We build show robots to order for parks and touring productions, each set for a single client.
One client wants a small weasel character that walks behind a self-driving cart and seems to push it.

1. Quantity: two sets a year, figure and cart together.
2. The act: the figure leans on the cart and walks with it at 0.2 m/s or more. Then it lets go, stands free, waves, looks about, blinks and talks.
3. The client's animation desk drives 25 powered axes in the figure.
4. The figure stands 0.8 to 1.0 m tall and weighs at most 6 kg. Each hand carries a prop of 0.2 kg.
5. The cart stays within 1,050 x 800 mm in plan and 800 mm in height, for the van and the sightlines. The whole set weighs at most 45 kg, so that two people can lift it.
6. Without the figure the cart drives at 1 m/s and turns on the spot. Floors are indoor, dry and level, with steps of up to 5 mm.
7. An act lasts three minutes. The figure's battery is changed between acts. The cart runs on 24 V, to suit our chargers.
8. Emergency stop to EN ISO 13850, at the cart and by radio. The cart stops from 1 m/s within 0.5 m.
9. If the figure trips, is stopped or loses power, it must not drop to the floor, and its head must not strike the cart. Whatever holds it is rated at 110 N.
10. Cladding will be fixed to the cart later, at places not yet known. A later platform has magnets that must hold the feet.
11. Any failed drive can be changed in our workshop.
12. This is a premium product: movement counts before cost.
13. Our shop mills, turns, welds, laser-cuts and bends sheet, works wood, paints and prints in filament, resin and nylon powder. Suppliers cast, mould, forge, extrude, cut gears, wind springs and make circuit boards.

## Design

**What the act asks of the machine**

1. **Load cases.** I allow 5 kg for the figure, or 50 N.
   - One bent leg with the thigh 45° off the load: 50 N x 0.14 m x 0.71 = 5.0 N·m at the knee.
   - Standing on the toe's tip: 50 N x 0.14 m = 7 N·m at the ankle.
   - A held line: 110 N, about twice the weight.

2. **Two robots, not one.** A figure carried on the cart with legs that only mime would be simpler, but it could not let go and stand free. So the figure is a biped of its own, steadied by a metal hook in each hand. The hook's lip reaches 17 mm below the rail's top. The legs rise 24 mm to unhook.

**Twenty-five axes in 6 kg**

3. **Axes.** Waist 3, legs 5 each, arms 3 each, neck 3, and one each for jaw, gaze and lids.

4. **Three sizes of bought bus servo.** The large size everywhere would weigh 25 x 165 g = 4.1 kg and leave too little for the rest. The middle size everywhere stalls at 4.1 N·m, below the knee's 5.0. The mix is 7 large (9.9 N·m), 15 middle (4.1 N·m) and 3 small (1 N·m), 2.45 kg in all. I count 0.3 of stall as lasting torque: 3.0, 1.2 and 0.3 N·m.
   - Knee 5.0 and ankle 7 N·m: for moments only. The figure rests on both feet.
   - Hip roll on one leg: 30 N x 0.037 m for the body and 10 N x 0.074 m for the lifted leg = 1.9 N·m, also brief.
   - Waist pitch while righting from 33°: about 24 N x 0.2 m x sin 33° for the body, and 9 N x 0.1 m for the arms held forward, = 3.5 N·m, for a fraction of a second.
   - Shoulder with the prop at the fingertips: 2 N x 0.31 m + about 0.4 for the arm = 1.0 N·m, lasting.
   - Neck pitch: 6 N x 0.1 m = 0.6 N·m, lasting.

5. **Joints held on both sides where possible.** Most pitch and roll joints are forks on horn and idler. Waist twist, neck yaw, hip yaw and shoulder pitch have only a horn, which should not take bending. Each gets a four-point bearing, 25.4 x 34.9 mm, rated at 12 N·m of tilt. A foot 100 mm off the axis gives 5. The printed seat is 0.1 mm a side too large and filled with epoxy, so print scatter neither pinches nor frees the ring.

6. **Slim elbows.** The elbow servo sits 68 mm above the elbow and drives it through a 20 mm crank, a link and an equal 20 mm lever on the forearm. This keeps 82 g nearer the shoulder.

7. **One servo for both eyes.** A crank and tie bar turn them together.

**A cart that can be clad later**

8. **Frame of 25 mm slotted aluminium bar.** A welded tube frame would need a hole for each cladding screw, at places not yet known. Slots take a nut anywhere. The top rail is 687 mm up, just above the upright figure's shoulders at 648, so a leaning figure pushes with raised arms. The floor is 15 mm plywood with about a fifth cut away as a lattice.

9. **Two sprung drive wheels between four castors.** Rigidly mounted, they would lose the floor when castors stand on a 5 mm step. Each wheel is on a 200 mm trailing arm, drops 12.5 mm and rises 7.5. The spring, of 1.5 mm wire, gives 39 N x 248/200 = 48 N at the wheel, and the unit's weight about 28 more. Wire of 1.3 mm would give only 26 N and miss the steps in reverse by 31 N; this one still misses them by 3 N. At a grip of 0.5, the wheels ask 76 x 0.5 x 0.055 = 2.1 N·m of motors rated at 5.4.

**Keeping a falling figure off the floor**

10. **A line from the rail, not a mast.** A mast must pass a 0.9 m figure, and the cart may be only 0.8 m high. A winch behind the panel leads a 2 mm line over two pulleys at the rail, under the chin, to a steel pin in the chest. On the 50 mm drum, 110 N x 0.026 m = 2.9 N·m, against 5.4 rated. A hook loaded with 55 N at the rail's far edge sees 55 x 35.5 / 35.7 = 55 MPa at its upper screws, well below the sheet's yield of about 190 MPa. The price is that the line holds the figure from the front, not from above.

11. **Two kinds of stop.** Button and radio both open a safety relay. The cart's motors lose power and their spring brakes close at once. The figure's servos have no brakes, so cutting them at once would drop its head on the rail. Timers keep them live for about 3.5 s while it unhooks, turns its head aside and crouches on the braked line.

**Power and leads**

12. **Two batteries.** The cart has 24 V, 20 Ah. The figure has an 11.1 V, 1.3 Ah pack behind a hatch with two screws. At lasting torque on all axes it draws 21.5 A: 1.3 / 21.5 x 60 = 3.6 minutes.

13. **Leads cross the large leg joints on their axes**, so that they hardly stretch. The lead between cart and figure has a magnetic plug that lets go at 8 N. A pulled plug counts as a stop.

14. **Feet.** Rubber pads 3 mm thick carry the figure. Between them lies a 2.28 mm steel plate for the platform's magnets.

**Making two sets a year**

- Body links, shells and head: PETG, filament-printed, since two sets repay no mould. Forks lie so that layers run along their ears where the shape allows; the foot is the exception. Hip yokes and crosses are solid.
- Hooks, links, brackets: aluminium sheet, laser-cut; bends are square, with one thickness of inner radius.
- Swing arms and sole plates: steel sheet.
- Bars: sawn and drilled. Hubs, drum, pulleys: turned. Floor and panel: routed plywood.
- Bought: servos, gear motors, castors, bearings, batteries, safety relay, contactor, buttons, drivers, screws.

**Assembly**

1. Bolt castors, drives, winch, battery and control box to the floor.
2. Add the bottom rails, posts and top frame, then panel, stop and reset buttons and pulley block.
3. Build legs, hips, arms and face as units.
4. Close the pelvis on its bedded bearings; add waist cross and legs.
5. Lay the four swivel units into the chest's back and close the front. Here and in the pelvis the seats in both halves are waxed, so that the closing half comes off again and each ring lifts out with its servo.
6. Fit battery, board, lower body, neck, head and arms.
7. Hook the hands on the rail and tie the line.

**Check against the brief**

- Walking 0.2 m/s: planned at 35 mm per 0.14 s = 0.25 m/s; to be tested.
- Standing free, waving, looking about, blinking: the axes are there; balance to be tested.
- Talking: met for the jaw, **missed** for the voice. No loudspeaker is fitted, so the voice must come from the venue until the cart gets one; its loudness, its supply and its link to the client's desk have to be worked out.
- 25 axes: met in number. How the client's desk drives them isn't shown: its protocol and its link to the figure's radio controller have to be worked out.
- Height: met, about 0.9 m over the ears.
- Figure's mass: about 5 kg; to be weighed.
- Prop of 0.2 kg: met for torque, 1.0 of 1.2 N·m. The hand has no grip, so the prop must be tied to the hook.
- Cart's size: met as modelled, 917 x 707 x 705 mm over screws, swivelled castors, pulley block and lead guide; the castors' new stance and the folded arm still have to fit.
- Whole mass: 38 kg estimated, without the braked arm; to be weighed.
- Cart at 1 m/s: met, 225 rpm x 0.346 m / 60 = 1.3 m/s. It turns on the spot.
- Steps of 5 mm: the drive wheels keep the floor. Forward, pushing two castors up at once asks at most 98 N x 0.48 = 47 N, and the drive wheels grip with 76 N: met. To climb the step themselves, the drive wheels need a grip of 22.9 / 50 = 0.46, close to the 0.5 assumed: to be tested. In reverse their trailing arms take load off them and leave 63 N. The castors by the panel then lead, and the cart's weight lies about 38 mm nearer to them than its middle. They carry (324 x 0.322 - 126 x 0.284) / 0.496 = 138 N and ask 138 x 0.48 = 66 N: **missed** by 3 N from a standstill. Springs of 1.3 mm wire would miss by 31 N. Standing 50 mm further out, these castors would carry 125 N and ask 60 N, so their new stance has to settle this too.
- Three minutes: 3.6 calculated; to be tested with an aged pack.
- Battery change between acts: met, two hatch screws and one plug to part.
- 24 V: met for the battery's voltage. The shop's chargers must also suit its LiFePO4 cells; their type isn't known yet.
- Emergency stop: a button on the cart and a radio stop's receiver are fitted. The receiver is bought as one set with its hand-held transmitter, which has a latching red button. Its contacts must open within 0.1 s of the press, and also when the signal is lost. Conformity with EN ISO 13850 is to be assessed.
- Stopping in 0.5 m: braking lowers the drive wheels' grip from 76 to about 63 N. For the cart alone, 33 kg x 1² / 2 / 63 N = 0.26 m plus reaction, where springs of 1.3 mm wire would need 0.37 m; to be tested.
- Fall: the line holds the chest about 0.4 m up, though the folded legs can touch the floor. The printed parts and the brake at 110 N, and the jerk of a fall, are to be tested. The head is protected only in a foreseen stop. **Missed** for a trip or a sudden loss of supply: the figure swings toward the panel and can strike the rail. A braked arm from the cart, rated at 110 N, must lock the chest's distance, height and tilt, and a spring in the neck must carry the head's 0.6 N·m; the arm's weight, folded size and closing time and the freedom it leaves the figure have to be worked out.
- Cladding: met. Magnets: the plate lies 0.7 mm above the platform; pull to be tested.
- Changing drives: met for the cart's three and for 19 in the figure. For the six in chest and pelvis swivels a bearing's bond would have to be broken, so both halves of these seats are waxed and the ring lifts out with its servo. The seat's lips hold it in place of the bond: 5 N·m of tilt press on them with 5,000 / (3.14 x 16.7² x 1.46) = 3.9 MPa; to be tested.
- Cost: not costed.

Other weak spots: about 35 N level at the top rail lifts two castors, where springs of 1.3 mm wire would allow 50; a stop in reverse at full grip can lift them too. About 324 x 0.16 / 0.687 = 75 N tips the cart over. A falling figure can pull harder: **missed**. So the castors must stand further out, within the 800 mm, until 110 N there can't tip the cart over, the springs' push included; how far, and whether the feet clear them, has to be worked out. At the rail the figure must raise its chin to turn its head. It cannot stand leaning and unhooked for long.

Still missing from the model:
- Release waits for: arm and neck spring, castors' stance, desk link.
- Can follow, if the client agrees to the venue's sound until then, which is still to be asked: loudspeaker.

design.py (build123d, millimetres) builds the pieces and their assembly, and ends with product, the parts list, where each made piece names the folder of its shop programs. Its other words: bodies: what moves as one, the first standing still; joins: how the copies of a body hold; joints: a tree, each at 0 in the pose drawn; stops: copies that meet at the end of a range; loops: pins that close a linkage; rolls: how it runs on the floor; springs: their two ends; cables: drawn only; order: each copy with the way it comes from, and how far; show: about six seconds of the product at work; along: threaded on before the wire is fixed; yearly: how many are made in a year; spec: the ratings, loads, sizes and flows of such a product; drives: what moves each axis; tools: tool points with their payload. Part 1 of 5:

FILE: design.py
"""A small weasel figure with 25 servo axes, and the self-driving cart that it seems to push."""

import math
from bisect import bisect
from collections import defaultdict, namedtuple
from functools import cache
from itertools import accumulate, pairwise

from build123d import *


ADD, CUT = Mode.ADD, Mode.SUBTRACT
X, Y, Z = Vector(1, 0, 0), Vector(0, 1, 0), Vector(0, 0, 1)
FAR = 300  # beyond any piece of the figure
SIDES = (1, -1)  # left and right

# ---- Bus servos. Own frame: the output's axis is Z, the horn is on top, the case's tail points to -Y
Servo = namedtuple("Servo", "width length thick nose corner horn_d horn_h circle horn_thread case_thread face_hole side_rows side_pitch socket stall speed amps grams")
LEG = Servo(33.5, 58.5, 44, 13.75, 5, 26, 2.5, 22, 2.5, 2.5, (13.5, -41), (-16, -40), 20, (-29, 0), 9.9, 234, 4.9, 165)
BODY = Servo(28.5, 46.5, 34, 11.25, 3, 20.5, 2, 16, 2, 2.5, (11, -32), (-4, -28), 12, (-16, 8), 4.1, 276, 2.3, 82)
FACE = Servo(20, 34, 23, 9.5, 3, 16, 3, 12, 2, 2, (7.5, -22), (-4, -17), 8, (-11, 6), 1, 390, 0.9, 23)
RATED_SHARE = 0.3  # of its stall torque a servo gives for long
HORN_SUNK, PILOT_D, PILOT_H, SHAFT_D, CASE_TAPPED = 1.8, 6, 1, 6, 5
SOCKET = (10, 3.8, 3)  # keyed three-pole bus socket: long, wide, deep
THIN_GRIP, EAR_GRIP, CASE_GRIP, THICK_GRIP = 2.5, 3, 4, 5  # printed wall under a servo screw's head
PLAY, FIT, LEAD_IN, WALL = 0.2, 0.1, 0.6, 2.4  # a side: round a servo, and at the faces that are screwed to it
RING_BORE, RING_OUT, RING_WIDE = 25.4, 34.925, 4.762  # four-point bearing, 1 x 1 3/8 x 3/16 inch, round each horn that has no idler: it takes the tilting
RING_TOP, HUB_END, HOUSING, SWIVEL = 6.5, 7, 8.5, 9  # from the case's face: to the far side of the bearing, of its hub and of its housing, and to the link that turns
HUB_START, HUB_FLANGE, HUB_SEAT, HUB_RECESS, HUB_BORE = 0.4, 28, RING_BORE - 0.03, 21, 6.1
RING_LOW, RING_LIP, RING_BOSS, HUB_GRIP = RING_TOP - RING_WIDE, 32, 41, SWIVEL - BODY.horn_h
RING_BOND = 0.1  # of epoxy round an outer ring: it fills what the printed seat is off, so that the ring is neither pinched nor loose
FOUR, EIGHT = (45, 135, 225, 315), range(0, 360, 45)  # screws on a horn
DOWEL, DOWEL_HOLE = (3, 10), 3.1  # between the halves of a shell

# ---- The figure's skeleton. Each link's frame, standing: X forward, Y left, Z up
TWIST_DROP, NECK_RISE, SHOULDER_OUT = 79, 57.5, 43.5  # the swivel planes, from the middle of the shoulders
BELLY_LENGTH, WAIST_DROP = 84, 49
HIP_BACK, HIP_OUT, YAW_DROP, YOKE_DROP, HIP_AHEAD, HIP_DROP = 12, 37, 41, 38.5, 22, 50
THIGH, SHANK, SOLE = 140, 130, 33
FORK_REACH, UPPER_ARM, ELBOW_OUT, FOREARM, CRANK_DROP = 24, 140, 5, 88, 72
NECK_LENGTH, NECK_CROSS, SKULL_AHEAD = 65.5, 42, 26
EYE_X, EYE_Y, EYE_Z, JAW_X, JAW_Z = 40, 34, 35, 34, -30

# ---- Its pose, in degrees from the upright stance, and each axis's range
SHOULDERS_AT, LEAN = (236, 0, 538), 33
POSE = {"waist twist": 0, "waist pitch": 7, "waist roll": -4, "neck yaw": 27, "neck pitch": -32, "neck roll": -14, "jaw": 0, "gaze": 0, "lids": 0,
        "shoulder pitch": (126, 126), "shoulder roll": (19, 19), "elbow": (31, 31),
        "hip yaw": (0, 4), "hip roll": (1, 2), "hip pitch": (32, 2), "knee": (90, 88), "ankle": (-1, -14)}
RANGE = {"waist twist": (-30, 30), "waist pitch": (-40, 40), "waist roll": (-20, 20), "neck yaw": (-70, 70), "neck pitch": (-50, 50), "neck roll": (-20, 20),
         "jaw": (0, 30), "gaze": (-25, 25), "lids": (0, 60), "shoulder pitch": (-60, 180), "shoulder roll": (0, 110), "elbow": (0, 130),
         "hip yaw": (-35, 35), "hip roll": (-15, 45), "hip pitch": (-45, 120), "knee": (0, 135), "ankle": (-55, 55)}

# ---- Its skin. A row: place along the link, half width, back (or low), front (or high), fullness, widest line, sideways shift
CHEST_ROWS = [(-78.5, 40, -42, 34, 3), (-55, 42, -45, 36, 3), (-10, 45, -46, 38, 3), (25, 45, -45, 35, 3.2), (44, 43, -42, 30, 3.4), (57, 41, -38, 26, 3.5)]
BELLY_ROWS = [(-78, 33, -29, 27, 3.4), (-60, 36, -34, 30, 3.2), (-30, 39, -38, 33, 3), (0, 39, -37, 33, 3)]
NECK_ROWS = [(0, 20, -20, 20, 2.2), (15, 18.5, -17.5, 17.5, 2.4), (30.5, 21, -18.5, 18.5, 4.5), (43.5, 21, -18.5, 18.5, 4.5)]
THIGH_ROWS = [(-164.5, 29, -24.5, 24.5, (5, 5), 0), (-118, 29, -27, 28, (4.5, 4.5), 0), (-80, 29.5, -32, 32, (3.5, 3.2), 0), (-48, 30, -43, 31, (3.6, 2.8), 0),
              (-24, 29.5, -43, 25, (5, 2.8), 0), (24.5, 29, -25, 24.5, (5, 4), 0)]
SHANK_ROWS = [(-111, 27.5, -24, 24, 5), (-88, 28, -23.5, 23.5, 5), (-58, 29.5, -16, 19, 4.5), (-22, 30.5, -14, 17, 4.5)]
SHIN = 23  # the flat on the front of the ankle, which lies on the printer's bed
FOOT_ROWS = [(-30, 26, -44, -18, 3, -35), (0, 30, -44, -15, 3.4, -35), (35, 30, -44, -13, 3, -35), (70, 27, -44, -17, 2.6, -35), (100, 26, -44, -24, 2.6, -35), (140, 24, -44, -26, 2.6, -35)]
UPPER_ARM_ROWS = [(-114, 10.5, -11, 11, 3, 0, 4.5), (-98, 13.5, -13.5, 13.5, 3.5, 0, 1.5), (-82, 18.5, -17.5, 17.5, 6, 0, -1), (-52, 18.5, -18, 18, 6, 0, -1),
                  (-32, 17.5, -21, 21, 6, 0, -0.5), (-14, 17.5, -21, 21, 6, 0, 0)]
FOREARM_ROWS = [(-FOREARM - 10, 10, -10, 10, 2.2), (-68, 9.5, -9.5, 9.5, 2.2), (-46, 12, -12, 12, 2.6), (-30, 14.8, -11.5, 11.5, 4), (-18, 14.8, -11, 11, 5)]
HAND_ROWS = [(0, 14, -13, 15, (2.5, 2.5)), (18, 23, -12.5, 28, (3.5, 2.5)), (38, 27, -5, 33, (4, 2.5)), (58, 26, 4, 33, (4, 2.5)), (78, 24, 11, 32, (4, 2.5))]
HEAD_ROWS = [(-72, 60, -62, 66, 2.2), (5, 65, -66, 72, 2.2), (35, 58, -58, 66, 2.2), (58, 43, -36, 44, 2.2), (78, 28, -10, 28, (2.3, 2.8)), (100, 22, -5, 25, (2.3, 3.2)),
             (130, 19, -5, 24, (2.3, 3.2)), (155, 15, 6, 33, 2.3), (188, 12, 24, 47, 2.2)]
EAR_ROWS = [(0, 17, -9, 9, 2.2), (28, 23, -12, 12, 2.2), (96, 27, -13, 13, 2.2)]
EAR_SCOOP_ROWS = [(26, 17, -5, 22, 2.2), (58, 20, -7, 23, 2.2), (91, 20, -7, 23, 2.2)]
EAR_ROOT, EAR_WAY, EAR_FACING, EAR_RIM = (-42, 36, 12), (-2, 1, 2), (1, 4, -1), 7
JAW_ROWS = [(52, 18.5, -43, -6, (5, 2.6), -11), (64, 18, -34, -6, (5, 2.6), -11), (82, 17, -21, -6, (5, 2.4), -10), (102, 16, -16, -6, (4, 2.4), -9), (134, 14, -14, -6, (4, 2.4), -9)]
PELVIS_X, PELVIS_HALF, PELVIS_Z = (-33, 26.5), 54.5, (SWIVEL - HOUSING - YAW_DROP, 4.5)  # as wide as three servos abreast
HEAD_WALL, NECK_HOLE = 2, ((-66, 22), (-40, 40), 32)  # the opening under the skull
THROAT, PALATE, SOCKET_FACING = ((-26, 0, -24), (0, 12, 0)), (68, -1), (11, 12, 10)
THROAT_X, THROAT_HALF, THROAT_CORNERS = (-32, 41), 27, (20, 10)  # back and front: the rim clears the neck with the head bowed and tilted to the full

# ---- Inside the figure
PACK, PACK_Z, PACK_PAD = (20, 35, 76), -8, (5, 3.5)  # 3S lithium pack in the chest's back, on a foam pad (free, squeezed) that takes packs 19 to 22 thick
AIR_GAP, DIVIDER = 1.5, 1.5  # between the servos and the pack's bay
BAY, BAY_FLOOR = (22, 37.6, 77.6), -BODY.width / 2 - AIR_GAP - DIVIDER  # deep to the hatch's seat, wide, long; the hatch is hollowed for the rest of the pack
PACK_AT, HATCH_SEAT = (BAY_FLOOR - PACK_PAD[1] - PACK[0] / 2, 0, PACK_Z), BAY_FLOOR - BAY[0]
PACK_STRAP = (20, 0.5, 26)  # wide, thick, and the length of the tab by which the pack is pulled out
HATCH_HALF, HATCH_Z, HATCH_CORNER, HATCH_LAP = 22, (-74, 39.5), 14, 4.5  # the pack is unplugged and changed through this hatch
WELL_Z, WELL_RIB, WELL_GRIP = (-65.5, -48.5), 5, 7  # the plugs' well under the bay; the rib over it ends at this y, and this far short of the hatch
PACK_PLUG, PACK_PLUG_AT = (8, 24, 16), (HATCH_SEAT + 4 + PLAY, 6, sum(WELL_Z) / 2)  # XT60, the two halves together: lifted out on their slack leads, and parted in the hands
BALANCE_PLUG, WELL_FIN = (7.8, 12.5, 5.7), 2  # JST XH, 4 poles: it lies behind the XT60, on the fin that backs that
BALANCE_PLUG_AT = (HATCH_SEAT + PACK_PLUG[0] + BALANCE_PLUG[0] / 2 + 1, 0, PACK_PLUG_AT[2] + (WELL_FIN + BALANCE_PLUG[2]) / 2)
VENT, INLETS, OUTLET_VENTS = 2.5, (-66, -60, -54, -48), (26, 31)  # air comes in low in front, and leaves beside the neck
TETHER_PIN, TETHER_AT, TETHER_GAP = (5, 24), (32, 10), 7  # the winch line is tied round a pin that lies across a pocket in the chest's front rib
TETHER_MOUTH = 16  # the pin's bore ends this far from the middle, with a full wall; an open groove leads to it
EYELET_AT = (-41, 0, 47.5)  # the eye behind the neck, by which the figure hangs at the bench
CHEST_CLAMP_AT, CHEST_DOWEL_AT = [(17.5, -63), (-19, 38)], [(37, -60), (-38.5, 37)]  # y and z
PELVIS_CLAMP_AT, PELVIS_DOWEL_AT, THIGH_DOWEL_AT = (55, -28.5), (18.5, -12), [(-22, -8), (21.5, -126)]
YOKE_RIM, YOKE_ROOM = 9, BODY.thick + 1  # deep, and long inside: a rim round the servo's tail carries the hip's torque from the yoke's cheeks to its boss
SHOULDER_DISH, ARMPIT, NAPE = 58, -40, 30  # the leads of arms and neck lie in notches of the chest's seam
LEAD_SLOT = (24, 35)  # radii of the arc through which the leads pass from belly to chest
BOARD, BOARD_AT, BOARD_HOLES, BOARD_T = (44, 58), (-1, 27.5, -35), (37, 51), 1.6
OUTLETS = {"left arm": (-13.5, 3), "head": (0, 3), "right arm": (13.5, 3), "battery": (-1.5, -12), "right leg": (-7.5, -25), "left leg": (7.5, -25), "cart": (-16.2, -18.9)}  # on that board
LINK_SOCKET, LINK_PLUG, LINK_AT = (24, 6, 4), (26, 8, 7), (-2, -39.2, -22)  # long, wide, high: the lead from the cart holds on the belly's right side by a magnet, and pulls off
LINK_NOTCH = (25, -33)  # x and z, beside the board's window: the socket's wires pass here
PACK_VOLTS, PACK_POLES = 11.1, 7.2
TRUNK_AMPS = {"left arm": 3 * BODY.amps, "head": 3 * BODY.amps + 3 * FACE.amps, "right arm": 4 * BODY.amps,  # of each outlet, with all its servos stalled
              "right leg": 4 * LEG.amps + 2 * BODY.amps, "left leg": 3 * LEG.amps + 3 * BODY.amps}
CRANK_R, CRANK_REST, CRANK_T, ELBOW_CRANK_T, CRANK_SINK, LINK_T, LINK_RIM, LINK_WAIST = 20, 25, 5.5, 4.76, 5.7, 3.42, 3, 6
PIN_D, PIN_LONG, PIN_BORE, EYE_PIN_LONG, EYE_BORE = 4, 4, 4.1, 10, 4.03  # shoulder screws of the tie bar and the eyes
ELBOW_PIN_D, ELBOW_PIN_BORE, PIN_SOCKET = 5, 5.1, (8, 12)  # shoulder screws of the elbow links, and the threaded spacer that holds one in the forearm
ELBOW_BEARING, TONGUE, CHEEK = (4, 13, 5), BODY.width - 2 * ELBOW_OUT, 4  # two bearings 624, far apart because the link pulls beside them
EYE_R, LID_R, LID_SPAN, EYE_LEVER, SHELF = 14, (14.4, 16.2), (50, 140), 18, (6.5, 10)
LEVER_Z = SHELF[1] + 0.25
BULKHEAD_X, BULKHEAD_HALF, SHELL_SCREW_Z, SNOUT_SCREW = (0, 8), 40, (2, -22), (140, 14)
BULKHEAD_FOOT = JAW_Z - 8  # the bowed head's frame stays above the neck's rim
HEAD_PILOTS = [(-65, 2), (160, 22)]  # cones on one head shell, in the other
TENON, TENON_CORNER, TENON_SCREWS = (16, 16, 20), 5, (7, 15)
SOLE_PLATE, SOLE_SCREWS, SOLE_T, SOLE_SINK, PAD_T = (-2, 74, 23), (28, 58), 2.28, 7, 3  # the plate stays clear of the floor
HEEL_PAD, TOE_PAD = (-25, -5, 18), (78, 141, 20)  # from, to, half width
HOOK_T, HOOK_WIDE, HOOK_FOOT, HOOK_LIP, HOOK_PLAY = 3.04, 30, 20, 20, 1.6
HOOK_HOLE, HOOK_HOLE_Z = 5, 80  # just above the finger tips
HOOK_SCREW_Y, HOOK_SCREW_Z, PALM_PAD = 8, (52, 68), (14, 21, 46)  # the pad lies on the hook's foot

# ---- The cart. The panel's back is x = 0, the figure stands at +x
CART_X, CART_Y, CLEARANCE, TOP = 660, 914, 128, 687
BAR, BAR_CORNER, SLOT, SLOT_LIP, SLOT_ROOM, SLOT_STRAIGHT, SLOT_DEEP, CORE = 25, 1.5, 6.2, 1.8, 12, 5, 7.5, 4.2  # 25 series profile, for 6 mm slot nuts
END_TAPPED, END_THREAD, KEY_HOLE = 18, 5, 4.5  # the bars are joined by screws in their cores
POST_BREAK = 0.3  # the chamfer round a post's top end, which lies open to the hand
FLOOR_T, PANEL_T, PANEL_SHORT, ROUTED_R = 15, 6, 16, 4
DECK, MIDDLE = CLEARANCE + FLOOR_T, -CART_X / 2
POST_LENGTH, LONG_RAIL, SHORT_RAIL = TOP - DECK, CART_Y - 2 * BAR, CART_X - 2 * BAR
POST_X, POST_Y = (CART_X - BAR) / 2, (CART_Y - BAR) / 2
LATTICE = [[(20, 20), (170, 20), (20, 165)], [(245, 25), (245, 185), (165, 103)], [(200, 235), (35, 235), (118, 150)],
           [(150, 400), (70, 400), (150, 295)], [(95, 275), (20, 275), (20, 355)]]  # one quarter, from the floor's middle
LATTICE_END = [(-35, 400), (35, 400), (0, 368)]  # the far half repeats the near one
FLOOR_SCREWS = [(s * POST_X, y) for s in SIDES for y in (-380, 0, 380)] + [(x, s * POST_Y) for s in SIDES for x in (-200, 200)]
PANEL_SCREWS = [(s * POST_Y, z) for s in SIDES for z in (290, 495, TOP - 1.5 * BAR)] + [(y, z) for z in (DECK + BAR / 2, TOP - 1.5 * BAR) for y in (-217, 217)]
CASTOR_AT, CASTOR_TURNS, CASTOR_DISC, DISC_T = (248, 340), (180, 0, 180, 0), 80, 15
CASTOR_D, CASTOR_W, CASTOR_TRAIL, CASTOR_HEAD, CASTOR_CUP, CASTOR_T, CASTOR_STEM, CASTOR_HUB, CASTOR_AXLE = 100, 32, 36, 50, 5, 2.5, 12, 36, 8
CASTOR_HOLE, DISC_CHAMFER, SPANNER_HOLE, SPANNER_CIRCLE = 12.5, 2, 5, 56
SHEET, THIN_SHEET = 3.04, 1.52
BOX, BOX_AT, BOX_TURN, BOX_LAP, BOX_BOLTS, BOX_SCREWS = (84, 166, 58), (-556, 43), 10, 20, [(0, -42), (-28, 40)], 60
BRACE, BRACE_BAR, BRACE_SCREWS = [(-634, 634), (-540, 548), (-507, 634)], 16, (-588, -548)
CLADDING_X = -508  # a bright screw waits in the near top rail's outer slot for the cladding
RECEIVER, RECEIVER_Z = (60, 20, 59), 601
CONTACTOR, CONTACTOR_AT, CONTACTOR_BOLTS = (54, 58), (-150, -335), 70

# ---- Under the floor and behind the panel
WHEEL_D, WHEEL_W = 110, 30
MOTOR_D, MOTOR_LONG, MOTOR_PILOT, MOTOR_CIRCLE, MOTOR_SHAFT, MOTOR_COLLAR, KEY = 56, 180, 32, 45, 12, 11.5, 4
MOTOR_RPM, MOTOR_RATED, MOTOR_PEAK = 225, 5.4, 10
PIVOT_X, PIVOT_Z, PIVOT_D, SPRING_X, GUIDE_LONG = 200, 82, 8, -48, 50  # a long arm: braking takes little load off its wheel, which can drop 12.5 and rise 7.5
ARM_Y, ARM_WIDE, ARM_TOP, ARM_X, HANGER_WIDE, HANGER_X, HANGER_LIP = 175, 43, 94, (-70, PIVOT_X + 14), 50, (-66, PIVOT_X + 16), 24
HANGER_BOLTS = [(PIVOT_X - 10, 11), (PIVOT_X - 10, -11), (-24, 0)]
PIVOT_BORE, KEYWAY_TO, KNOT_HOLE, EDGE = 8.1, 7.8, 3, 0.5
SPRING_D, SPRING_WIRE, SPRING_COILS, SPRING_FREE = 18, 1.5, 7, 55
DRUM_D, DRUM_FLANGE, DRUM_ROOM, DRUM_CHEEK, LINE = 50, 70, 22, 4, 2
LINE_IN, LINE_OUT = 120, 680  # of line from the pose: up until its ferrule meets the block's eye and the top switch, and down until the figure lies on the floor
LINE_PULL = 110  # newtons: a good twice the figure's weight, and the limit that the winch's driver is set to
PULLEY_D, PULLEY_ROOT, PULLEY_W, PULLEY_GROOVE, PULLEY_BORE, PULLEY_PIN, PULLEY_PIN_LONG = 24, 16, 6.6, (2.5, 4.5), 5.1, 5, 20
PULLEY_X, PULLEY_DROP, KEEPER_GAP = (13.5, -38.5), 5, 0.5  # one pulley each side of the rail, so that the line hangs clear of rail and panel and runs under the chin
BLOCK_FOOT, BLOCK_SCREW = (54, 6), 19
LINE_EYE, LINE_EYE_FLANGE, LINE_EYE_MOUTH = (5, 8, 4.5), (10, 1.5), 7  # ceramic: bore, outside, long; the line leaves the block through it, whichever way it leads
LINE_SLANT, NOSE, FERRULE_D = 45, 18, 12  # the eye looks down so steeply, this far from the outer pulley; a steel ball on the line seats in its mouth
TOP_SWITCH, SWITCH_GAP, SWITCH_LUG = (6.5, 30), 0.6, 10  # it faces the seated ball across this gap
LEAD_GUIDE_Y, LEAD_GUIDE_AT, LEAD_GUIDE_R, LEAD_GUIDE_WIDE, LEAD_GROOVE = 230, (-10, -10), (20, 28), 18, (5, 12)  # the link lead slides over the rail in this saddle
LINE_Y, WINCH_RISE, WINCH_FOOT = 30, 46, 70
WINCH_BOLTS = [(x, y) for x in (2, (DRUM_D + LINE) / 2) for y in (-19, -58)]  # a row each side of the line, so that its pull has no lever
DECK_WASHER = (5.3, 15, 1.2)  # wherever a bolt's head or nut bears on the plywood
SAFETY_RELAY, SAFETY_RELAY_AT, SAFETY_RELAY_BOLTS = (22.5, 100, 120), (-58, -150), 118
WINCH_X = PULLEY_X[1] - (PULLEY_ROOT + DRUM_D) / 2 - LINE
BATTERY, BATTERY_Y, BATTERY_SUNK, STRAP_Y, STRAP_WIDE, STRAP_FOOT = (190, 170, 100), 285, 3, 255, 25, 28
BREAKER, BREAKER_Y, BREAKER_BOLTS = (24, 64, 22), 116, 48
FUSE, FUSE_Y, FUSE_BOLTS = (16, 48, 24), 48, 34
STOP_X, STOP_OUT, STOP_PLATE, STOP_Z, STOP_HOLE, STOP_SCREWS = -85, 32, (-70, 30), 657, 22.3, (-55, 15)  # its head stands 12 proud of the frame
RESET_X, RESET_HOLE = -48, 16.2  # beside the stop button, below the rails' top
DRIVER, DRIVER_HIGH, DRIVER_Y, DRIVER_HOLES, STANDOFF = (48, 28), 12, (2, 32, 62), 40, 8
CART_BOARD, CART_BOARD_Y, CART_BOARD_HOLES = (72, 64), -46, (64, 56)
CART_PLUGS = {"near driver": (-22, 27), "far driver": (-10, 27), "winch driver": (2, 27), "figure": (18, 27), "near": (-22, 17), "far": (0, 17), "winch": (22, 17),
              "supply": (-23, -27.5), "contactor": (-14, -27), "stop button": (-3.5, -27), "reset": (6, -27), "radio stop": (18.5, -27), "top switch": (31.5, 4), "safety relay": (14.5, -0.5)}
GROMMET_X, GROMMET_Z = 18, 36
LID_PLAY = 0.1  # a side, between the box's tray and lid: room for the paint on both

# ---- Units as sold, from their data sheets
STOP_D, STOP_COLLAR, STOP_COLLAR_H, STOP_HEAD, STOP_HEAD_H, STOP_RISE, STOP_TRAVEL = 22, 29.5, 11, 40, 19, 39, 5
STOP_PANEL, STOP_MAX_PANEL, STOP_NUT, STOP_NUT_H, STOP_DEEP, STOP_BLOCK_W, STOP_BLOCK_L, STOP_SCREW = 2, 5, 29, 6, 47, 10, 38, 5.5
RESET_D, RESET_HEAD, RESET_HEAD_H, RESET_BUTTON, RESET_TRAVEL = 16, 18, 2, 12, 2.5
RESET_THREAD, RESET_DEEP, RESET_TAB, RESET_NUT, RESET_NUT_H, RESET_PANEL = 15, 26, 7, 18, 3, 2
EYE_PIN_THREAD, EYE_PIN_TAIL, EYE_PIN_NECK, EYE_PIN_RELIEF, EYE_PIN_HEAD = 3, 7, (2.2, 1.5), 1, (7, 3)
EYELET_D, EYELET_WIRE, EYELET_L, EYELET_B, EYELET_EYE, EYELET_TIP, EYELET_END = 4, 3.5, 10, 8, 8, 0.7, 3.09
GROMMET_HOLE, GROMMET_T, GROMMET_BORE, GROMMET_OD, GROMMET_F = 20, 1.5, 15, 25, 2

# ---- Screws: standard, thread, length. Those in metal without a lock nut, and the castors' stems, have a locking patch
SCREWS = {"Horn screw M2x6": ("ISO4762", 2, 6), "Horn screw M2x8": ("ISO4762", 2, 8), "Hub screw": ("ISO4762", 2, 10), "Crank screw": ("ISO10642", 2, 12),
          "Servo screw M2.5x6": ("ISO4762", 2.5, 6), "Servo screw M2.5x8": ("ISO4762", 2.5, 8),
          "Shell screw": ("TAPPING", 2.9, 9.5), "Clamp screw": ("TAPPING", 2.9, 13), "Hand screw": ("TAPPING", 2.9, 19), "Board screw": ("TAPPING", 2.2, 6.5), "Lid screw": ("TAPPING", 2.9, 6.5),
          "Elbow bolt": ("ISO7380", 4, 35), "Sole screw": ("ISO10642", 3, 8), "Standoff screw": ("ISO7380", 3, 6),
          "Frame screw": ("ISO7380", 5, 16), "Panel screw": ("ISO7380", 5, 12), "Floor screw": ("ISO7380", 5, 20), "Bracket screw": ("ISO7380", 5, 10),
          "Hatch screw": ("ISO7380", 3, 6), "Deck bolt": ("ISO7380", 5, 30), "Long screw": ("ISO7380", 5, 30), "Cladding screw": ("ISO7380", 5, 6)}
HEADS = {("ISO4762", 2): (3.8, 2), ("ISO4762", 2.5): (4.5, 2.5), ("TAPPING", 2.2): (4.2, 1.8), ("TAPPING", 2.9): (5.5, 2.4),
         ("ISO7380", 3): (5.7, 1.65), ("ISO7380", 4): (7.6, 2.2), ("ISO7380", 5): (9.5, 2.75), ("ISO10642", 2): (4.5, 1.25), ("ISO10642", 3): (6.7, 1.85)}
NUTS = {4: (7, 3.2, 5), 5: (8, 4.7, 6.2), 6: (10, 5.2, 7)}  # ISO 10511: across flats, hexagon's height, height
CLEAR = {2: 2.4, 2.2: 2.6, 2.5: 2.9, 2.9: 3.4, 3: 3.4, 4: 4.5, 5: 5.5, 6: 6.6}
COUNTERBORE = {2: 4.4, 2.5: 5.2, 2.9: 6.2, 3: 6.2}
PITCH = {2: 0.4, 2.5: 0.45, 3: 0.5, 4: 0.7, 5: 0.8, 6: 1, 12: 1.75, 16: 1, 22: 1.5}
PILOT = {2.2: 1.8, 2.9: 2.3}


# ======== Features ========

def both(low, high):
    return [(low, high), (-high, -low)]


def about(size):
    return (-size / 2, size / 2)


def polar(radius, degrees):
    return (radius * math.cos(math.radians(degrees)), radius * math.sin(math.radians(degrees)))


def facing(origin, way):
    """A place whose Z points that way."""
    return Plane(origin, z_dir=way).location


def block(x, y, z, mode=ADD, at=Location()):
    with Locations(at * Pos(x[0], y[0], z[0])):
        Box(x[1] - x[0], y[1] - y[0], z[1] - z[0], align=Align.MIN, mode=mode)


def pegs(places, d, low, high, mode=ADD):
    """A round boss or hole along the Z of each place."""
    with Locations(*[place * Pos(0, 0, (low + high) / 2) for place in places]):
        Cylinder(d / 2, high - low, mode=mode)


def slab(axis, outline, *spans, mode=ADD, at=Location()):
    """An outline, drawn in the two other axes, extruded over each span of this one."""
    for low, high in spans:
        plane = {"x": Plane.YZ.offset(low), "y": Plane.XZ.offset(-high), "z": Plane.XY.offset(low)}[axis]
        plane = Plane(at * plane.location)
        extrude(outline.moved(plane.location), amount=high - low, dir=plane.z_dir, mode=mode)


def hull(*circles):
    """The outline of a belt round circles (u, v, radius), listed anticlockwise."""
    runs = []
    for (u0, v0, r0), (u1, v1, r1) in zip(circles, circles[1:] + circles[:1]):
        out = math.atan2(v1 - v0, u1 - u0) - math.acos((r0 - r1) / math.hypot(u1 - u0, v1 - v0))
        runs.append((Vector(u0 + r0 * math.cos(out), v0 + r0 * math.sin(out)), Vector(u1 + r1 * math.cos(out), v1 + r1 * math.sin(out))))
    edges = []
    for (start, end), (following, _) in zip(runs, runs[1:] + runs[:1]):
        edges.append(Edge.make_line(start, end))
        if (following - end).length > 1e-6:
            edges.append(Edge.make_tangent_arc(end, (end - start).normalized(), following))
    return Face(Wire(edges))


def polygon(corners, radius=0):
    """An outline through corners (u, v) or (u, v, radius of that corner)."""
    points = [Vector(c[0], c[1]) for c in corners]
    face = Face(Wire.make_polygon(points))
    for r in {c[2] if len(c) > 2 else radius for c in corners} - {0}:
        chosen = [p for p, c in zip(points, corners) if (c[2] if len(c) > 2 else radius) == r]
        face = face.fillet_2d(r, [v for v in face.vertices() if any((Vector(v) - p).length < 1e-6 for p in chosen)])
    return face


def oblong(u, v, radius=0):
    return polygon([(u[0], v[0]), (u[1], v[0]), (u[1], v[1]), (u[0], v[1])], radius)


def disc(u, v, radius):
    return Face(Wire.make_circle(radius, Plane((u, v, 0))))


def stadium(long, wide):
    return hull(((wide - long) / 2, 0, wide / 2), ((long - wide) / 2, 0, wide / 2))


def sector(inner, outer, start, end):
    arcs = [Edge.make_three_point_arc(*(polar(r, a) for a in (start, (start + end) / 2, end))) for r in (inner, outer)]
    return Face(Wire(arcs + [Edge.make_line(polar(inner, a), polar(outer, a)) for a in (start, end)]))


def bent(points, thick):
    """The section of a sheet whose right-hand face runs through points, square bends with an inner radius of one thickness."""
    points = [Vector(*p) for p in points]
    ways = [(b - a).normalized() for a, b in zip(points, points[1:])]
    near, far = [], []
    for point, before, after in zip(points, ways[:1] + ways, ways + ways[-1:]):
        turn = round(before.cross(after).Z)
        other = point + Z.cross(before + after * abs(turn)) * thick
        near.append((point.X, point.Y, {0: 0, 1: 2 * thick, -1: thick}[turn]))
        far.append((other.X, other.Y, {0: 0, 1: thick, -1: 2 * thick}[turn]))
    return polygon(near + far[::-1])


def turned(profile, mode=ADD, at=Location()):
    """A profile (radius, z) revolved about Z."""
    revolve(polygon(profile).moved(at * Plane.XZ.location), Axis(at), mode=mode)


# ---- Lofts through rows

def loft_section(x, y0, y1, z0, z1, powers, mid):
    y, half, edges = (y0 + y1) / 2, (y1 - y0) / 2, []
    for high, power in zip((z1 - mid, z0 - mid), powers):
        turns = [k * math.pi / 400 for k in range(401)]
        rise = [abs(math.sin(t)) ** (2 / power) if 0 < k < 400 else 0 for k, t in enumerate(turns)]
        fine = [Vector(x, y + half * math.copysign(abs(math.cos(t)) ** (2 / power), math.cos(t)), mid + high * r) for t, r in zip(turns, rise)]
        run = [0, *accumulate((b - a).length for a, b in zip(fine, fine[1:]))]
        spots = [(bisect(run, s := run[-1] * k / 12) - 1, s) for k in range(1, 12)]
        points = [fine[0], *(fine[i] + (fine[i + 1] - fine[i]) * ((s - run[i]) / (run[i + 1] - run[i])) for i, s in spots), fine[-1]]
        ways = [Vector(0, 0, way * high).normalized() * (run[-1] / 12) for way in SIDES]
        edges.append(Edge.make_spline(points, ways, parameters=list(range(13)), scale=False))
    return Wire(edges)


def closing_rows(row, depth, how):
    """Rows that close an end over depth: a "dome", a "barrel" about the width, or "flat" with a round edge."""
    x, y0, y1, z0, z1, above, below, mid = row
    y, out = (y0 + y1) / 2, []
    for f in (0.12, 0.2, 0.3, 0.4, 0.5, 0.6, 0.7, 0.8, 0.87, 0.93, 0.97, 0.99, 1):
        fy, fz = {"dome": (f, f), "barrel": (1, f), "flat": (1, 1)}[how]
        edge = abs(depth) * (1 - f) * (how == "flat")
        out.append((x + depth * (1 - math.sqrt(1 - f * f)), y + (y0 - y) * fy + edge, y + (y1 - y) * fy - edge, mid + (z0 - mid) * fz + edge, mid + (z1 - mid) * fz - edge, above, below, mid))
    return out


def even_rows(rows):
    """Rows at even steps, on curves that pass through the given ones and never overshoot them."""
    steps = [math.hypot(b[0] - a[0], max(abs(v - u) for u, v in zip(a[1:5], b[1:5]))) for a, b in zip(rows, rows[1:])]
    rates = [[(v - u) / h for u, v in zip(a, b)] for a, b, h in zip(rows, rows[1:], steps)]
    slopes = [rates[0], *([2 * p * q / (p + q) if p * q > 0 else 0 for p, q in zip(a, b)] for a, b in zip(rates, rates[1:])), rates[-1]]
    out, count = [], min(max(round(sum(steps) / 8), 10), 40)
    for i in range(count):
        s, k = i * sum(steps) / (count - 1), 0
        while k < len(steps) - 1 and s > steps[k]:
            s, k = s - steps[k], k + 1
        t, h = s / steps[k], steps[k]
        out.append([(1 + 2 * t) * (1 - t) ** 2 * a + t * (1 - t) ** 2 * h * p + t * t * (3 - 2 * t) * b + t * t * (t - 1) * h * q for a, b, p, q in zip(rows[k], rows[k + 1], slopes[k], slopes[k + 1])])
    return out


UPRIGHT = Plane((0, 0, 0), x_dir=Z, z_dir=X)  # rows that run along a link's Z


def skin(rows, wall=0, start=None, end=None, at=UPRIGHT):
    """A smooth solid through rows; with a wall, the room inside it. start and end: (depth, how) close those ends."""
    full = []
    for place, half, low, high, power, *rest in rows:
        mid, shift = rest[0] if rest else (low + high) / 2, -rest[1] if len(rest) > 1 else 0
        full.append((place, shift - half, shift + half, low, high, *(power if isinstance(power, tuple) else (power, power)), mid))
    if wall:
        near = [(full[max(k - 1, 0)], full[min(k + 1, len(full) - 1)]) for k in range(len(full))]
        full = [(r[0], *(r[i] + wall * math.hypot(1, (b[i] - a[i]) / (b[0] - a[0])) * (1 if i % 2 else -1) for i in range(1, 5)), *r[5:]) for r, (a, b) in zip(full, near)]
    for way, how in ((1, start), (-1, end)):
        first, *rest = full[::way]
        first = (first[0] + way * (wall if how else -bool(wall)), *first[1:])
        full = ((closing_rows(first, way * max(how[0] - wall, 1), how[1]) if how else [first]) + rest)[::way]
    return Solid.make_loft([loft_section(*r[:5], r[5:7], r[7]).moved(at.location) for r in even_rows(full)])


# ---- Servo seats and their screws

def seat(origin, axis, tail):
    """Where a servo sits in a link: the middle of its case on the output's axis."""
    return Plane(origin, x_dir=axis.cross(tail), z_dir=axis).location


def swivel_seat(plane_at, axis, tail):
    """A body servo whose horn turns the link beyond that plane."""
    return seat(Vector(*plane_at) - axis * (BODY.thick / 2 + SWIVEL), axis, tail)


def span(servo):
    """From a servo's middle to the face of its horn or idler."""
    return servo.thick / 2 + servo.horn_h


def gap(servo):
    """From a servo's middle to the ear of its fork."""
    return span(servo) + FIT


def tail_end(servo):
    return servo.length - servo.nose


def horn_screws(at, servo, grip, ends=SIDES, turns=FOUR):
    return [at * Rot(0, 90 - 90 * end, 0) * Pos(*polar(servo.circle / 2, turn), span(servo) + grip) for end in ends for turn in turns]


def face_screws(at, servo, grip, ends=SIDES):
    return [at * Rot(0, 90 - 90 * end, 0) * Pos(side * servo.face_hole[0], servo.face_hole[1], servo.thick / 2 + grip) for end in ends for side in SIDES]


def side_screws(at, servo, grip, holes=((0, -1), (1, 1))):
    """holes: row (0 by the axis, 1 by the tail) and level (1 toward the horn)."""
    return [at * Pos(side * (servo.width / 2 + grip), servo.side_rows[row], level * servo.side_pitch / 2) * Rot(0, 90 * side, 0) for side in SIDES for row, level in holes]


def socket_at(at, servo, side):
    return at * Pos(side * servo.width / 2, *servo.socket) * Rot(0, 90 * side, 0)


def screw_holes(places, thread, grip, sunk=0):
    pegs(places, CLEAR[thread], -grip - 1, 0.5, CUT)
    if sunk:
        pegs(places, COUNTERBORE[thread], 0, sunk, CUT)


def clamp_holes(places):
    """For the tapping screws that draw two halves together."""
    pegs(places, PILOT[2.9], -15, 0, CUT)
    pegs(places, CLEAR[2.9], -CASE_GRIP, 0, CUT)
    pegs(places, COUNTERBORE[2.9], 0, FAR / 6, CUT)


def servo_outline(servo, side=0, ends=0):
    half, nose, tail = servo.width / 2 + side, servo.nose + ends, -tail_end(servo) - ends
    return polygon([(-half, tail), (half, tail), (half, nose - servo.corner), (half - servo.corner, nose), (servo.corner - half, nose), (-half, nose - servo.corner)])


def servo_pocket(at, servo, held_by, open_to=0):
    """The case's room: close on the "sides" or "faces" that are screwed, with play elsewhere. open_to: how far it runs on past the case's face, on the horn's side."""
    side, face = (FIT, PLAY) if held_by == "sides" else (PLAY, FIT)
    slab("z", servo_outline(servo, side, PLAY), (-servo.thick / 2 - face, servo.thick / 2 + face + open_to), mode=CUT, at=at)


def lead_in(at, servo, y=None, z=None, way=1):
    """The chamfer at a pocket's mouth, which lies at that y or z of its seat; the servo goes in toward its tail or its horn, or the other way."""
    if y is None:
        mouth, outline = Pos(0, 0, z) * Rot(0, 90 - 90 * way, 0), servo_outline(servo, FIT + LEAD_IN, FIT + LEAD_IN)
    else:
        mouth, outline = Pos(0, y, 0) * Rot(90 * way, 0, 0), oblong(about(servo.width + 2 * (FIT + LEAD_IN)), about(servo.thick + 2 * (FIT + LEAD_IN)))
    extrude(outline.moved(at * mouth), amount=LEAD_IN + FIT, taper=45, mode=CUT)


def dowel_holes(places):
    """Across a seam, with a lead-in in each half."""
    r, deep = DOWEL_HOLE / 2, DOWEL[1] / 2 + 0.5
    for at in places:
        turned([(0, -deep), (r, -deep), (r, -0.4), (r + 0.4, 0), (r, 0.4), (r, deep), (0, deep)], CUT, at)


def plug_window(at, servo, side, deep):
    slab("z", oblong(about(SOCKET[1] + 3), about(SOCKET[0] + 3), 1.5), (-0.5, deep), mode=CUT, at=socket_at(at, servo, side))


def ear_holes(at, servo, grip, screws, sunk=0):
    """In a fork's two ears: the screw holes, and the flared groove along which the pilots of horn and idler slide home."""
    half, mouth, deep = PILOT_D / 2 + PLAY / 2, servo.horn_d / 2, span(servo) + PILOT_H + PLAY
    slab("z", hull((0, 0, half), (0, -mouth, half)), (-deep, deep), mode=CUT, at=at)
    slab("z", polygon([(0, 3 - mouth), (-mouth, -mouth - 4), (mouth, -mouth - 4)]), (-deep, deep), mode=CUT, at=at)
    slab("x", polygon([(3 - mouth, -gap(servo)), (3 - mouth, gap(servo)), (-mouth - 3, deep), (-mouth - 3, -deep)]), about(servo.horn_d), mode=CUT, at=at)  # lead-in for the horn
    screw_holes(screws, servo.horn_thread, grip, sunk)


def bearing_seat(at, seam=0):
    """The split seat of a swivel's bearing, with a lip at each face and room for the bond; its bore is eased where the halves meet."""
    z, lip, ring = BODY.thick / 2, RING_LIP / 2, RING_OUT / 2 + RING_BOND
    low, high = z + RING_LOW - RING_BOND, z + RING_TOP + RING_BOND
    turned([(0, z - 1), (lip, z - 1), (lip, low), (ring, low), (ring, high), (lip, high), (lip, high + 12), (0, high + 12)], CUT, at)
    half = [(0, ring + 0.4), (-1, ring - 0.6), (-1, 0.6 - ring)]
    slab("z", polygon(half + [(-u, -v) for u, v in half]), (low, high), mode=CUT, at=at * Rot(0, 0, seam))


def swivel_boss(at, sunk):
    """The boss that is screwed through a hub to the horn; its rim fits over the hub's end and clamps the bearing's inner ring."""
    z, hub, rim = BODY.thick / 2, RING_BORE / 2 + FIT, HUB_FLANGE / 2
    turned([(0, z + HUB_END), (hub, z + HUB_END), (hub, z + RING_TOP), (rim, z + RING_TOP), (rim, z + SWIVEL + 1), (0, z + SWIVEL + 1)], at=at)
    screws = horn_screws(at, BODY, HUB_GRIP, (1,), EIGHT)
    screw_holes(screws, 2, SWIVEL - HUB_END, sunk)


# ======== Where the servos and screws sit in each link

O = (0, 0, 0)
TAIL_ROW, OUTER_LEVEL = ((1, 1), (1, -1)), ((0, 1), (1, 1))
TWIST_SEAT, NECK_YAW_SEAT = swivel_seat((0, 0, -TWIST_DROP), -Z, -Y), swivel_seat((0, 0, NECK_RISE), Z, Y)
SHOULDER_SEATS = [swivel_seat((0, side * SHOULDER_OUT, 0), Y * side, -Z) for side in SIDES]
CHEST_SEATS = [TWIST_SEAT, NECK_YAW_SEAT, *SHOULDER_SEATS]
CHEST_SERVO_SCREWS = [side_screws(at, BODY, CASE_GRIP, OUTER_LEVEL if at in SHOULDER_SEATS else TAIL_ROW) for at in CHEST_SEATS]
CHEST_SCREWS = [p for screws in CHEST_SERVO_SCREWS for p in screws]
CHEST_CLAMPS = [facing((CASE_GRIP, y, z), X) for y, z in CHEST_CLAMP_AT]
CHEST_DOWELS = [facing((0, y, z), X) for y, z in CHEST_DOWEL_AT]
EYELET, TETHER = facing(EYELET_AT, -X), facing((TETHER_AT[0], 0, TETHER_AT[1]), -Y)
HATCH_INSERTS = [facing((HATCH_SEAT, 0, z), -X) for z in (HATCH_Z[0] + HATCH_LAP, HATCH_Z[1] - HATCH_LAP)]
HATCH_SCREWS = [p * Pos(0, 0, THIN_GRIP) for p in HATCH_INSERTS]
HUB_UP, HUB_DOWN = swivel_seat(O, -Z, -Y), swivel_seat(O, Z, -Y)  # the servo lies above, or below, the link that it turns

WAIST_PITCH_SEAT = seat((0, 0, -BELLY_LENGTH), Y, Z)
BELLY_SCREWS = side_screws(WAIST_PITCH_SEAT, LEG, CASE_GRIP)
BOARD_PLACE = Plane(BOARD_AT, x_dir=-X, z_dir=Y).location
LINK_PLACE = Plane(LINK_AT, x_dir=Z, z_dir=Y).location
BOARD_SCREWS = [BOARD_PLACE * Pos(u * BOARD_HOLES[0] / 2, v * BOARD_HOLES[1] / 2, BOARD_T) for u in SIDES for v in SIDES]
WAIST_PITCH_EARS, WAIST_ROLL_EARS = seat(O, Y, Z), seat((0, 0, -WAIST_DROP), X, -Z)
WAIST_ROLL_SEAT = seat(O, X, -Z)
HIP_YAW_SEATS = [swivel_seat((-HIP_BACK, side * HIP_OUT, -YAW_DROP), -Z, X) for side in SIDES]
PELVIS_SCREWS = face_screws(WAIST_ROLL_SEAT, BODY, CASE_GRIP)
PELVIS_SIDE_SCREWS = [p for at in HIP_YAW_SEATS for p in side_screws(at, BODY, THIN_GRIP) if abs(p.position.Y) > HIP_OUT]
PELVIS_CLAMPS = [facing((-HIP_BACK - CASE_GRIP, side * PELVIS_CLAMP_AT[0], PELVIS_CLAMP_AT[1]), -X) for side in SIDES]
PELVIS_DOWELS = [facing((-HIP_BACK, side * PELVIS_DOWEL_AT[0], PELVIS_DOWEL_AT[1]), -X) for side in SIDES]
HIP_ROLL_SEAT = seat((0, 0, -YOKE_DROP), X, Z)
YOKE_SCREWS = side_screws(HIP_ROLL_SEAT, BODY, THIN_GRIP)
HIP_ROLL_EARS, HIP_PITCH_EARS = seat(O, X, Z), seat((HIP_AHEAD, 0, -HIP_DROP), Y, -Z)
HIP_PITCH_SEAT, KNEE_SEAT = seat(O, Y, -Z), seat((0, 0, -THIGH), Y, Z)
THIGH_SCREWS = face_screws(HIP_PITCH_SEAT, LEG, CASE_GRIP) + face_screws(KNEE_SEAT, LEG, CASE_GRIP)
THIGH_DOWELS = [facing((x, 0, z), Y) for x, z in THIGH_DOWEL_AT]
KNEE_EARS, ANKLE_SEAT, ANKLE_EARS = seat(O, Y, Z), seat((0, 0, -SHANK), Y, Z), seat(O, Y, Z)
SHANK_SCREWS = face_screws(ANKLE_SEAT, LEG, CASE_GRIP)
SOLE_INSERTS = [facing((x, 0, -SOLE), -Z) for x in SOLE_SCREWS]

SHOULDER_EARS = seat((0, 0, FORK_REACH), X, Z)
SHOULDER_ROLL_SEAT, ELBOW_SEAT = seat(O, X, -Z), seat((0, 0, -CRANK_DROP), Y, Z)
UPPER_ARM_SCREWS = face_screws(SHOULDER_ROLL_SEAT, BODY, THIN_GRIP) + side_screws(ELBOW_SEAT, BODY, THIN_GRIP)
CRANK_HORN = Pos(0, 0, -span(BODY))
CRANK_SINKS = [Pos(*polar(BODY.circle / 2, turn), ELBOW_CRANK_T) for turn in FOUR]
LINK_LENGTH, LINK_Y = UPPER_ARM - CRANK_DROP, BODY.thick / 2 + HUB_END + ELBOW_CRANK_T
LEVER_PIN = (polar(CRANK_R, CRANK_REST)[1], -polar(CRANK_R, CRANK_REST)[0])  # x and z on crank and forearm

NECK_PITCH_SEAT = seat((0, 0, NECK_LENGTH), Y, -Z)
NECK_SCREWS = side_screws(NECK_PITCH_SEAT, BODY, THIN_GRIP, TAIL_ROW)
NECK_PITCH_EARS, NECK_ROLL_EARS = seat(O, Y, -Z), seat((0, 0, NECK_CROSS), X, Z)
NECK_ROLL_SEAT = seat((-SKULL_AHEAD, 0, 0), X, Z)
JAW_SEAT, LID_SEAT = seat((JAW_X, 0, JAW_Z), Y, -X), seat((EYE_X, 0, EYE_Z), Y, -X)
GAZE_SEAT = seat((EYE_X, 0, LEVER_Z - span(FACE)), Z, -X)
SKULL_SCREWS = side_screws(NECK_ROLL_SEAT, BODY, THIN_GRIP)
JAW_CASE_SCREWS, LID_CASE_SCREWS = face_screws(JAW_SEAT, FACE, EAR_GRIP), face_screws(LID_SEAT, FACE, EAR_GRIP)
GAZE_CASE_SCREWS = side_screws(GAZE_SEAT, FACE, EAR_GRIP, ((0, -1), (1, -1)))
LID_EARS = seat(O, Y, -Z)
LID_SCREWS, JAW_SCREWS = horn_screws(LID_EARS, FACE, EAR_GRIP, turns=(225, 315)), horn_screws(JAW_SEAT, FACE, EAR_GRIP, turns=(45, 135))
GAZE_HORN = Pos(0, 0, -span(FACE))
EYE_PIVOTS = [Pos(EYE_X, side * EYE_Y, SHELF[1]) for side in SIDES]
SHELL_SCREWS = [facing((sum(BULKHEAD_X) / 2, side * (BULKHEAD_HALF + EAR_GRIP), z), Y * side) for side in SIDES for z in SHELL_SCREW_Z]
SNOUT_PLACE = facing((SNOUT_SCREW[0], EAR_GRIP, SNOUT_SCREW[1]), Y)


# ======== The skeleton in its pose ========

Joint = namedtuple("Joint", "name on moves frame axis low high")
FRAME = {"cart": Location(), "chest": Pos(*SHOULDERS_AT) * Rot(0, 0, 180) * Rot(0, LEAN, 0)}
AXES = []
HAND_OF = {0: "", 1: "left ", -1: "right "}


def hinge(kind, side, on, moves, offset, axis, then=Location()):
    """Hangs a link on its parent: at offset, turned about axis by the angle of the pose."""
    angle = POSE[kind][side < 0] if side else POSE[kind]
    on, moves = on if on in FRAME else HAND_OF[side] + on, HAND_OF[side] + moves
    pivot = FRAME[on] * Pos(*offset)
    FRAME[moves] = pivot * Location(O, axis, angle) * then
    AXES.append(Joint(HAND_OF[side] + kind, on, moves, pivot, axis, RANGE[kind][0] - angle, RANGE[kind][1] - angle))


hinge("waist twist", 0, "chest", "belly", (0, 0, -TWIST_DROP), Z)
hinge("waist pitch", 0, "belly", "waist cross", (0, 0, -BELLY_LENGTH), Y)
hinge("waist roll", 0, "waist cross", "pelvis", (0, 0, -WAIST_DROP), X)
hinge("neck yaw", 0, "chest", "neck", (0, 0, NECK_RISE), Z)
hinge("neck pitch", 0, "neck", "neck cross", (0, 0, NECK_LENGTH), Y)
hinge("neck roll", 0, "neck cross", "head", (0, 0, NECK_CROSS), X, Pos(SKULL_AHEAD, 0, 0))
hinge("jaw", 0, "head", "jaw", (JAW_X, 0, JAW_Z), Y, Pos(-JAW_X, 0, -JAW_Z))
hinge("gaze", 0, "head", "gaze crank", (EYE_X, 0, LEVER_Z), Z)
hinge("lids", 0, "head", "lids", (EYE_X, 0, EYE_Z), Y)
for side in SIDES:
    hinge("hip yaw", side, "pelvis", "hip yoke", (-HIP_BACK, side * HIP_OUT, -YAW_DROP), Z * side)
    hinge("hip roll", side, "hip yoke", "hip cross", (0, 0, -YOKE_DROP), X * side)
    hinge("hip pitch", side, "hip cross", "thigh", (HIP_AHEAD, 0, -HIP_DROP), -Y)
    hinge("knee", side, "thigh", "shank", (0, 0, -THIGH), Y)
    hinge("ankle", side, "shank", "foot", (0, 0, -SHANK), Y)
    hinge("shoulder pitch", side, "chest", "shoulder", (0, side * SHOULDER_OUT, 0), -Y)
    hinge("shoulder roll", side, "shoulder", "upper arm", (0, side * FORK_REACH, 0), X * side)
    hinge("elbow", side, "upper arm", "forearm", (0, side * ELBOW_OUT, -UPPER_ARM), -Y)

# The hand stands square to the panel, at the forearm's end
WRIST = Vector(*(round(v) for v in (FRAME["left forearm"] * Pos(0, 0, -FOREARM)).position))
HAND_PLACE = {side: Pos(WRIST.X, side * WRIST.Y, WRIST.Z) * Rot(0, 0, 180) for side in SIDES}
PALM = WRIST.X - PANEL_T - PAD_T

HAND_SCREWS = [facing((TENON[0] / 2 + THICK_GRIP, 0, z), X) for z in TENON_SCREWS]
HOOK_SCREWS = [facing((PALM, side * HOOK_SCREW_Y, z), X) for side in SIDES for z in HOOK_SCREW_Z]


# ======== The figure's pieces ========

def hatch_outline(play=0):
    return oblong(about(2 * (HATCH_HALF - play)), (HATCH_Z[0] + play, HATCH_Z[1] - play), HATCH_CORNER - play)


def pack_bay():
    """The pack's bay, and below it the well of its plugs, which opens into the chest's flank, where the board's leads have their slack."""
    (deep, long, _), (x, y, z), side = PACK_PLUG, PACK_PLUG_AT, BAY[1] / 2
    low = PACK_Z - BAY[2] / 2
    block((-FAR, BAY_FLOOR), about(BAY[1]), (WELL_Z[0], low + BAY[2]), CUT)
    block((HATCH_SEAT + WELL_GRIP, BAY_FLOOR), (-side, WELL_RIB), (WELL_Z[1], low))  # the pack stands on this rib; fingers reach the plug in front of it
    block((x + deep / 2, BAY_FLOOR), (y - long / 2 + 1, y + 1), (z - WELL_FIN / 2, z + WELL_FIN / 2))
    slab("y", oblong((HATCH_SEAT + 1, BAY_FLOOR - 8), WELL_Z, 2), (0, HATCH_HALF + WALL + 3), mode=CUT)


@cache
def whole_chest():
    (x, z), (pin, pin_long) = TETHER_AT, TETHER_PIN
    with BuildPart() as room:
        add(skin(CHEST_ROWS, WALL, (5, "flat"), (6, "flat")))
        pegs(CHEST_SCREWS, 9, -CASE_GRIP - 1, FAR / 6, CUT)
        pegs(CHEST_SEATS, RING_BOSS, BODY.thick / 2, FAR / 6, CUT)
        pegs(SHOULDER_SEATS, SHOULDER_DISH + 2 * WALL, BODY.thick / 2 + HOUSING - WALL, FAR / 6, CUT)
        pegs([EYELET], 12, -10, 10, CUT)
        for at, d, start in [(p, 9, 10) for p in CHEST_SCREWS if p.position.X < 0] + [(EYELET, 12, -9)]:  # the long bosses flare into the back
            turned([(0, start), (d / 2, start), (d / 2 + 10, start + 16), (0, start + 16)], CUT, at)
        pegs(CHEST_CLAMPS, 9.6, -FAR / 5, FAR / 5, CUT)
        for y, level in CHEST_DOWEL_AT:  # the dowels' bosses flare into the wall
            slab("x", hull((y, level, 4.2), (y + math.copysign(10, y), level, 9)), about(16), mode=CUT)
        block((-FAR, BAY_FLOOR + DIVIDER), about(BAY[1] + 2 * WALL), (-FAR, HATCH_Z[1] + 1), CUT)  # round the pack's bay
        block((-FAR, HATCH_SEAT + WALL), about(2 * (HATCH_HALF + WALL)), (-FAR, HATCH_Z[1] + 2), CUT)  # the hatch's ledge
        slab("y", hull((x, z, 10), (x + 6, z - 13, 4), (x + 3, z + 16, 6)), about(FAR), mode=CUT)  # the rib that spreads the line's pull; it flares into the wall and the bosses below it
    with BuildPart() as chest:
        add(skin(CHEST_ROWS, 0, (5, "flat"), (6, "flat")))
        add(room.part, mode=CUT)
        for at in CHEST_SEATS:
            servo_pocket(at, BODY, "sides")
            bearing_seat(at)
        pegs(SHOULDER_SEATS, SHOULDER_DISH, BODY.thick / 2 + HOUSING, FAR / 6, CUT)  # the shoulder forks turn in these
        pack_bay()
        slab("x", hatch_outline(), (-FAR, HATCH_SEAT), mode=CUT)
        pegs(HATCH_INSERTS, 4, -7, 0, CUT)
        screw_holes(CHEST_SCREWS, 2.5, CASE_GRIP, FAR / 6)
        clamp_holes(CHEST_CLAMPS)
        dowel_holes(CHEST_DOWELS)
        pegs([EYELET], 10, -3, 0)
        pegs([EYELET], 11, 0, 10, CUT)
        pegs([EYELET], 5, -12, 0, CUT)
        turned([(0, -17), (3, -17), (8, -11), (8, 11), (3, 17), (0, 17)], at=TETHER)
        slab("y", hull((x, z, 6), (x + 12, z - 4, 3), (x + 10, z + 22, 3)), about(TETHER_GAP), mode=CUT)
        pegs([TETHER], pin + FIT, -pin_long / 2, TETHER_MOUTH, CUT)
        slab("y", hull((x, z, pin / 2 + LEAD_IN), (x + 12, z, pin / 2 + LEAD_IN)), (-FAR / 6, -TETHER_MOUTH), mode=CUT)
        slab("z", sector(*LEAD_SLOT, 55, 125), (-TWIST_DROP, -TWIST_DROP + 8), mode=CUT)
        slab("y", hull((0, ARMPIT, 4), (14, ARMPIT, 4)), *both(34, FAR), mode=CUT)
        slab("z", hull((0, NAPE, 3), (6, NAPE, 3)), (NECK_RISE - 8, NECK_RISE), mode=CUT)
        for level in INLETS:
            slab("x", hull((-8, level, VENT / 2), (8, level, VENT / 2)), (25, FAR), mode=CUT)
        for y in [side * y for side in SIDES for y in OUTLET_VENTS]:
            slab("z", hull((-22, y, VENT / 2), (-9, y, VENT / 2)), (NECK_RISE - 7, NECK_RISE), mode=CUT)
    return chest.part


@cache
def make_chest_shell(front):
    with BuildPart() as shell:
        add(whole_chest())
        split(bisect_by=Plane.YZ, keep=Keep.TOP if front else Keep.BOTTOM)
    return shell.part


@cache
def make_hatch():
    with BuildPart() as hatch:
        add(skin(CHEST_ROWS, 0, (5, "flat"), (6, "flat")))
        slab("x", hatch_outline(1.5 * PLAY), (-FAR, HATCH_SEAT), mode=Mode.INTERSECT)
        face = PACK_AT[0] - PACK[0] / 2
        block((face, 0), about(BAY[1]), (PACK_Z - BAY[2] / 2, PACK_Z + BAY[2] / 2), CUT)
        block((face - 2 * PACK_STRAP[1] - FIT, 0), about(BAY[1]), (PACK_Z - PACK_STRAP[0] / 2 - 2, PACK_Z + PACK_STRAP[0] / 2 + 2), CUT)  # room for the strap and its tab
        screw_holes(HATCH_SCREWS, 3, THIN_GRIP, 6)
    return hatch.part


@cache
def make_pack_pad():
    with BuildPart() as pad:
        slab("z", oblong(about(PACK[1] - 2), about(PACK[2] - 2), 3), (0, PACK_PAD[0]))
    return pad.part


@cache
def make_swivel_hub():
    """Sits on a horn, inside a bearing; z = 0 is the face of the servo's case."""
    bore, recess, flange, ring = HUB_BORE / 2, HUB_RECESS / 2, HUB_FLANGE / 2, HUB_SEAT / 2
    with BuildPart() as hub:
        turned([(bore, BODY.horn_h), (recess, BODY.horn_h), (recess, HUB_START), (flange, HUB_START), (flange, RING_LOW), (ring, RING_LOW), (ring, HUB_END - 0.3), (ring - 0.3, HUB_END), (bore, HUB_END)])
        with PolarLocations(BODY.circle / 2, len(EIGHT)):
            Hole(CLEAR[2] / 2)
    return hub.part
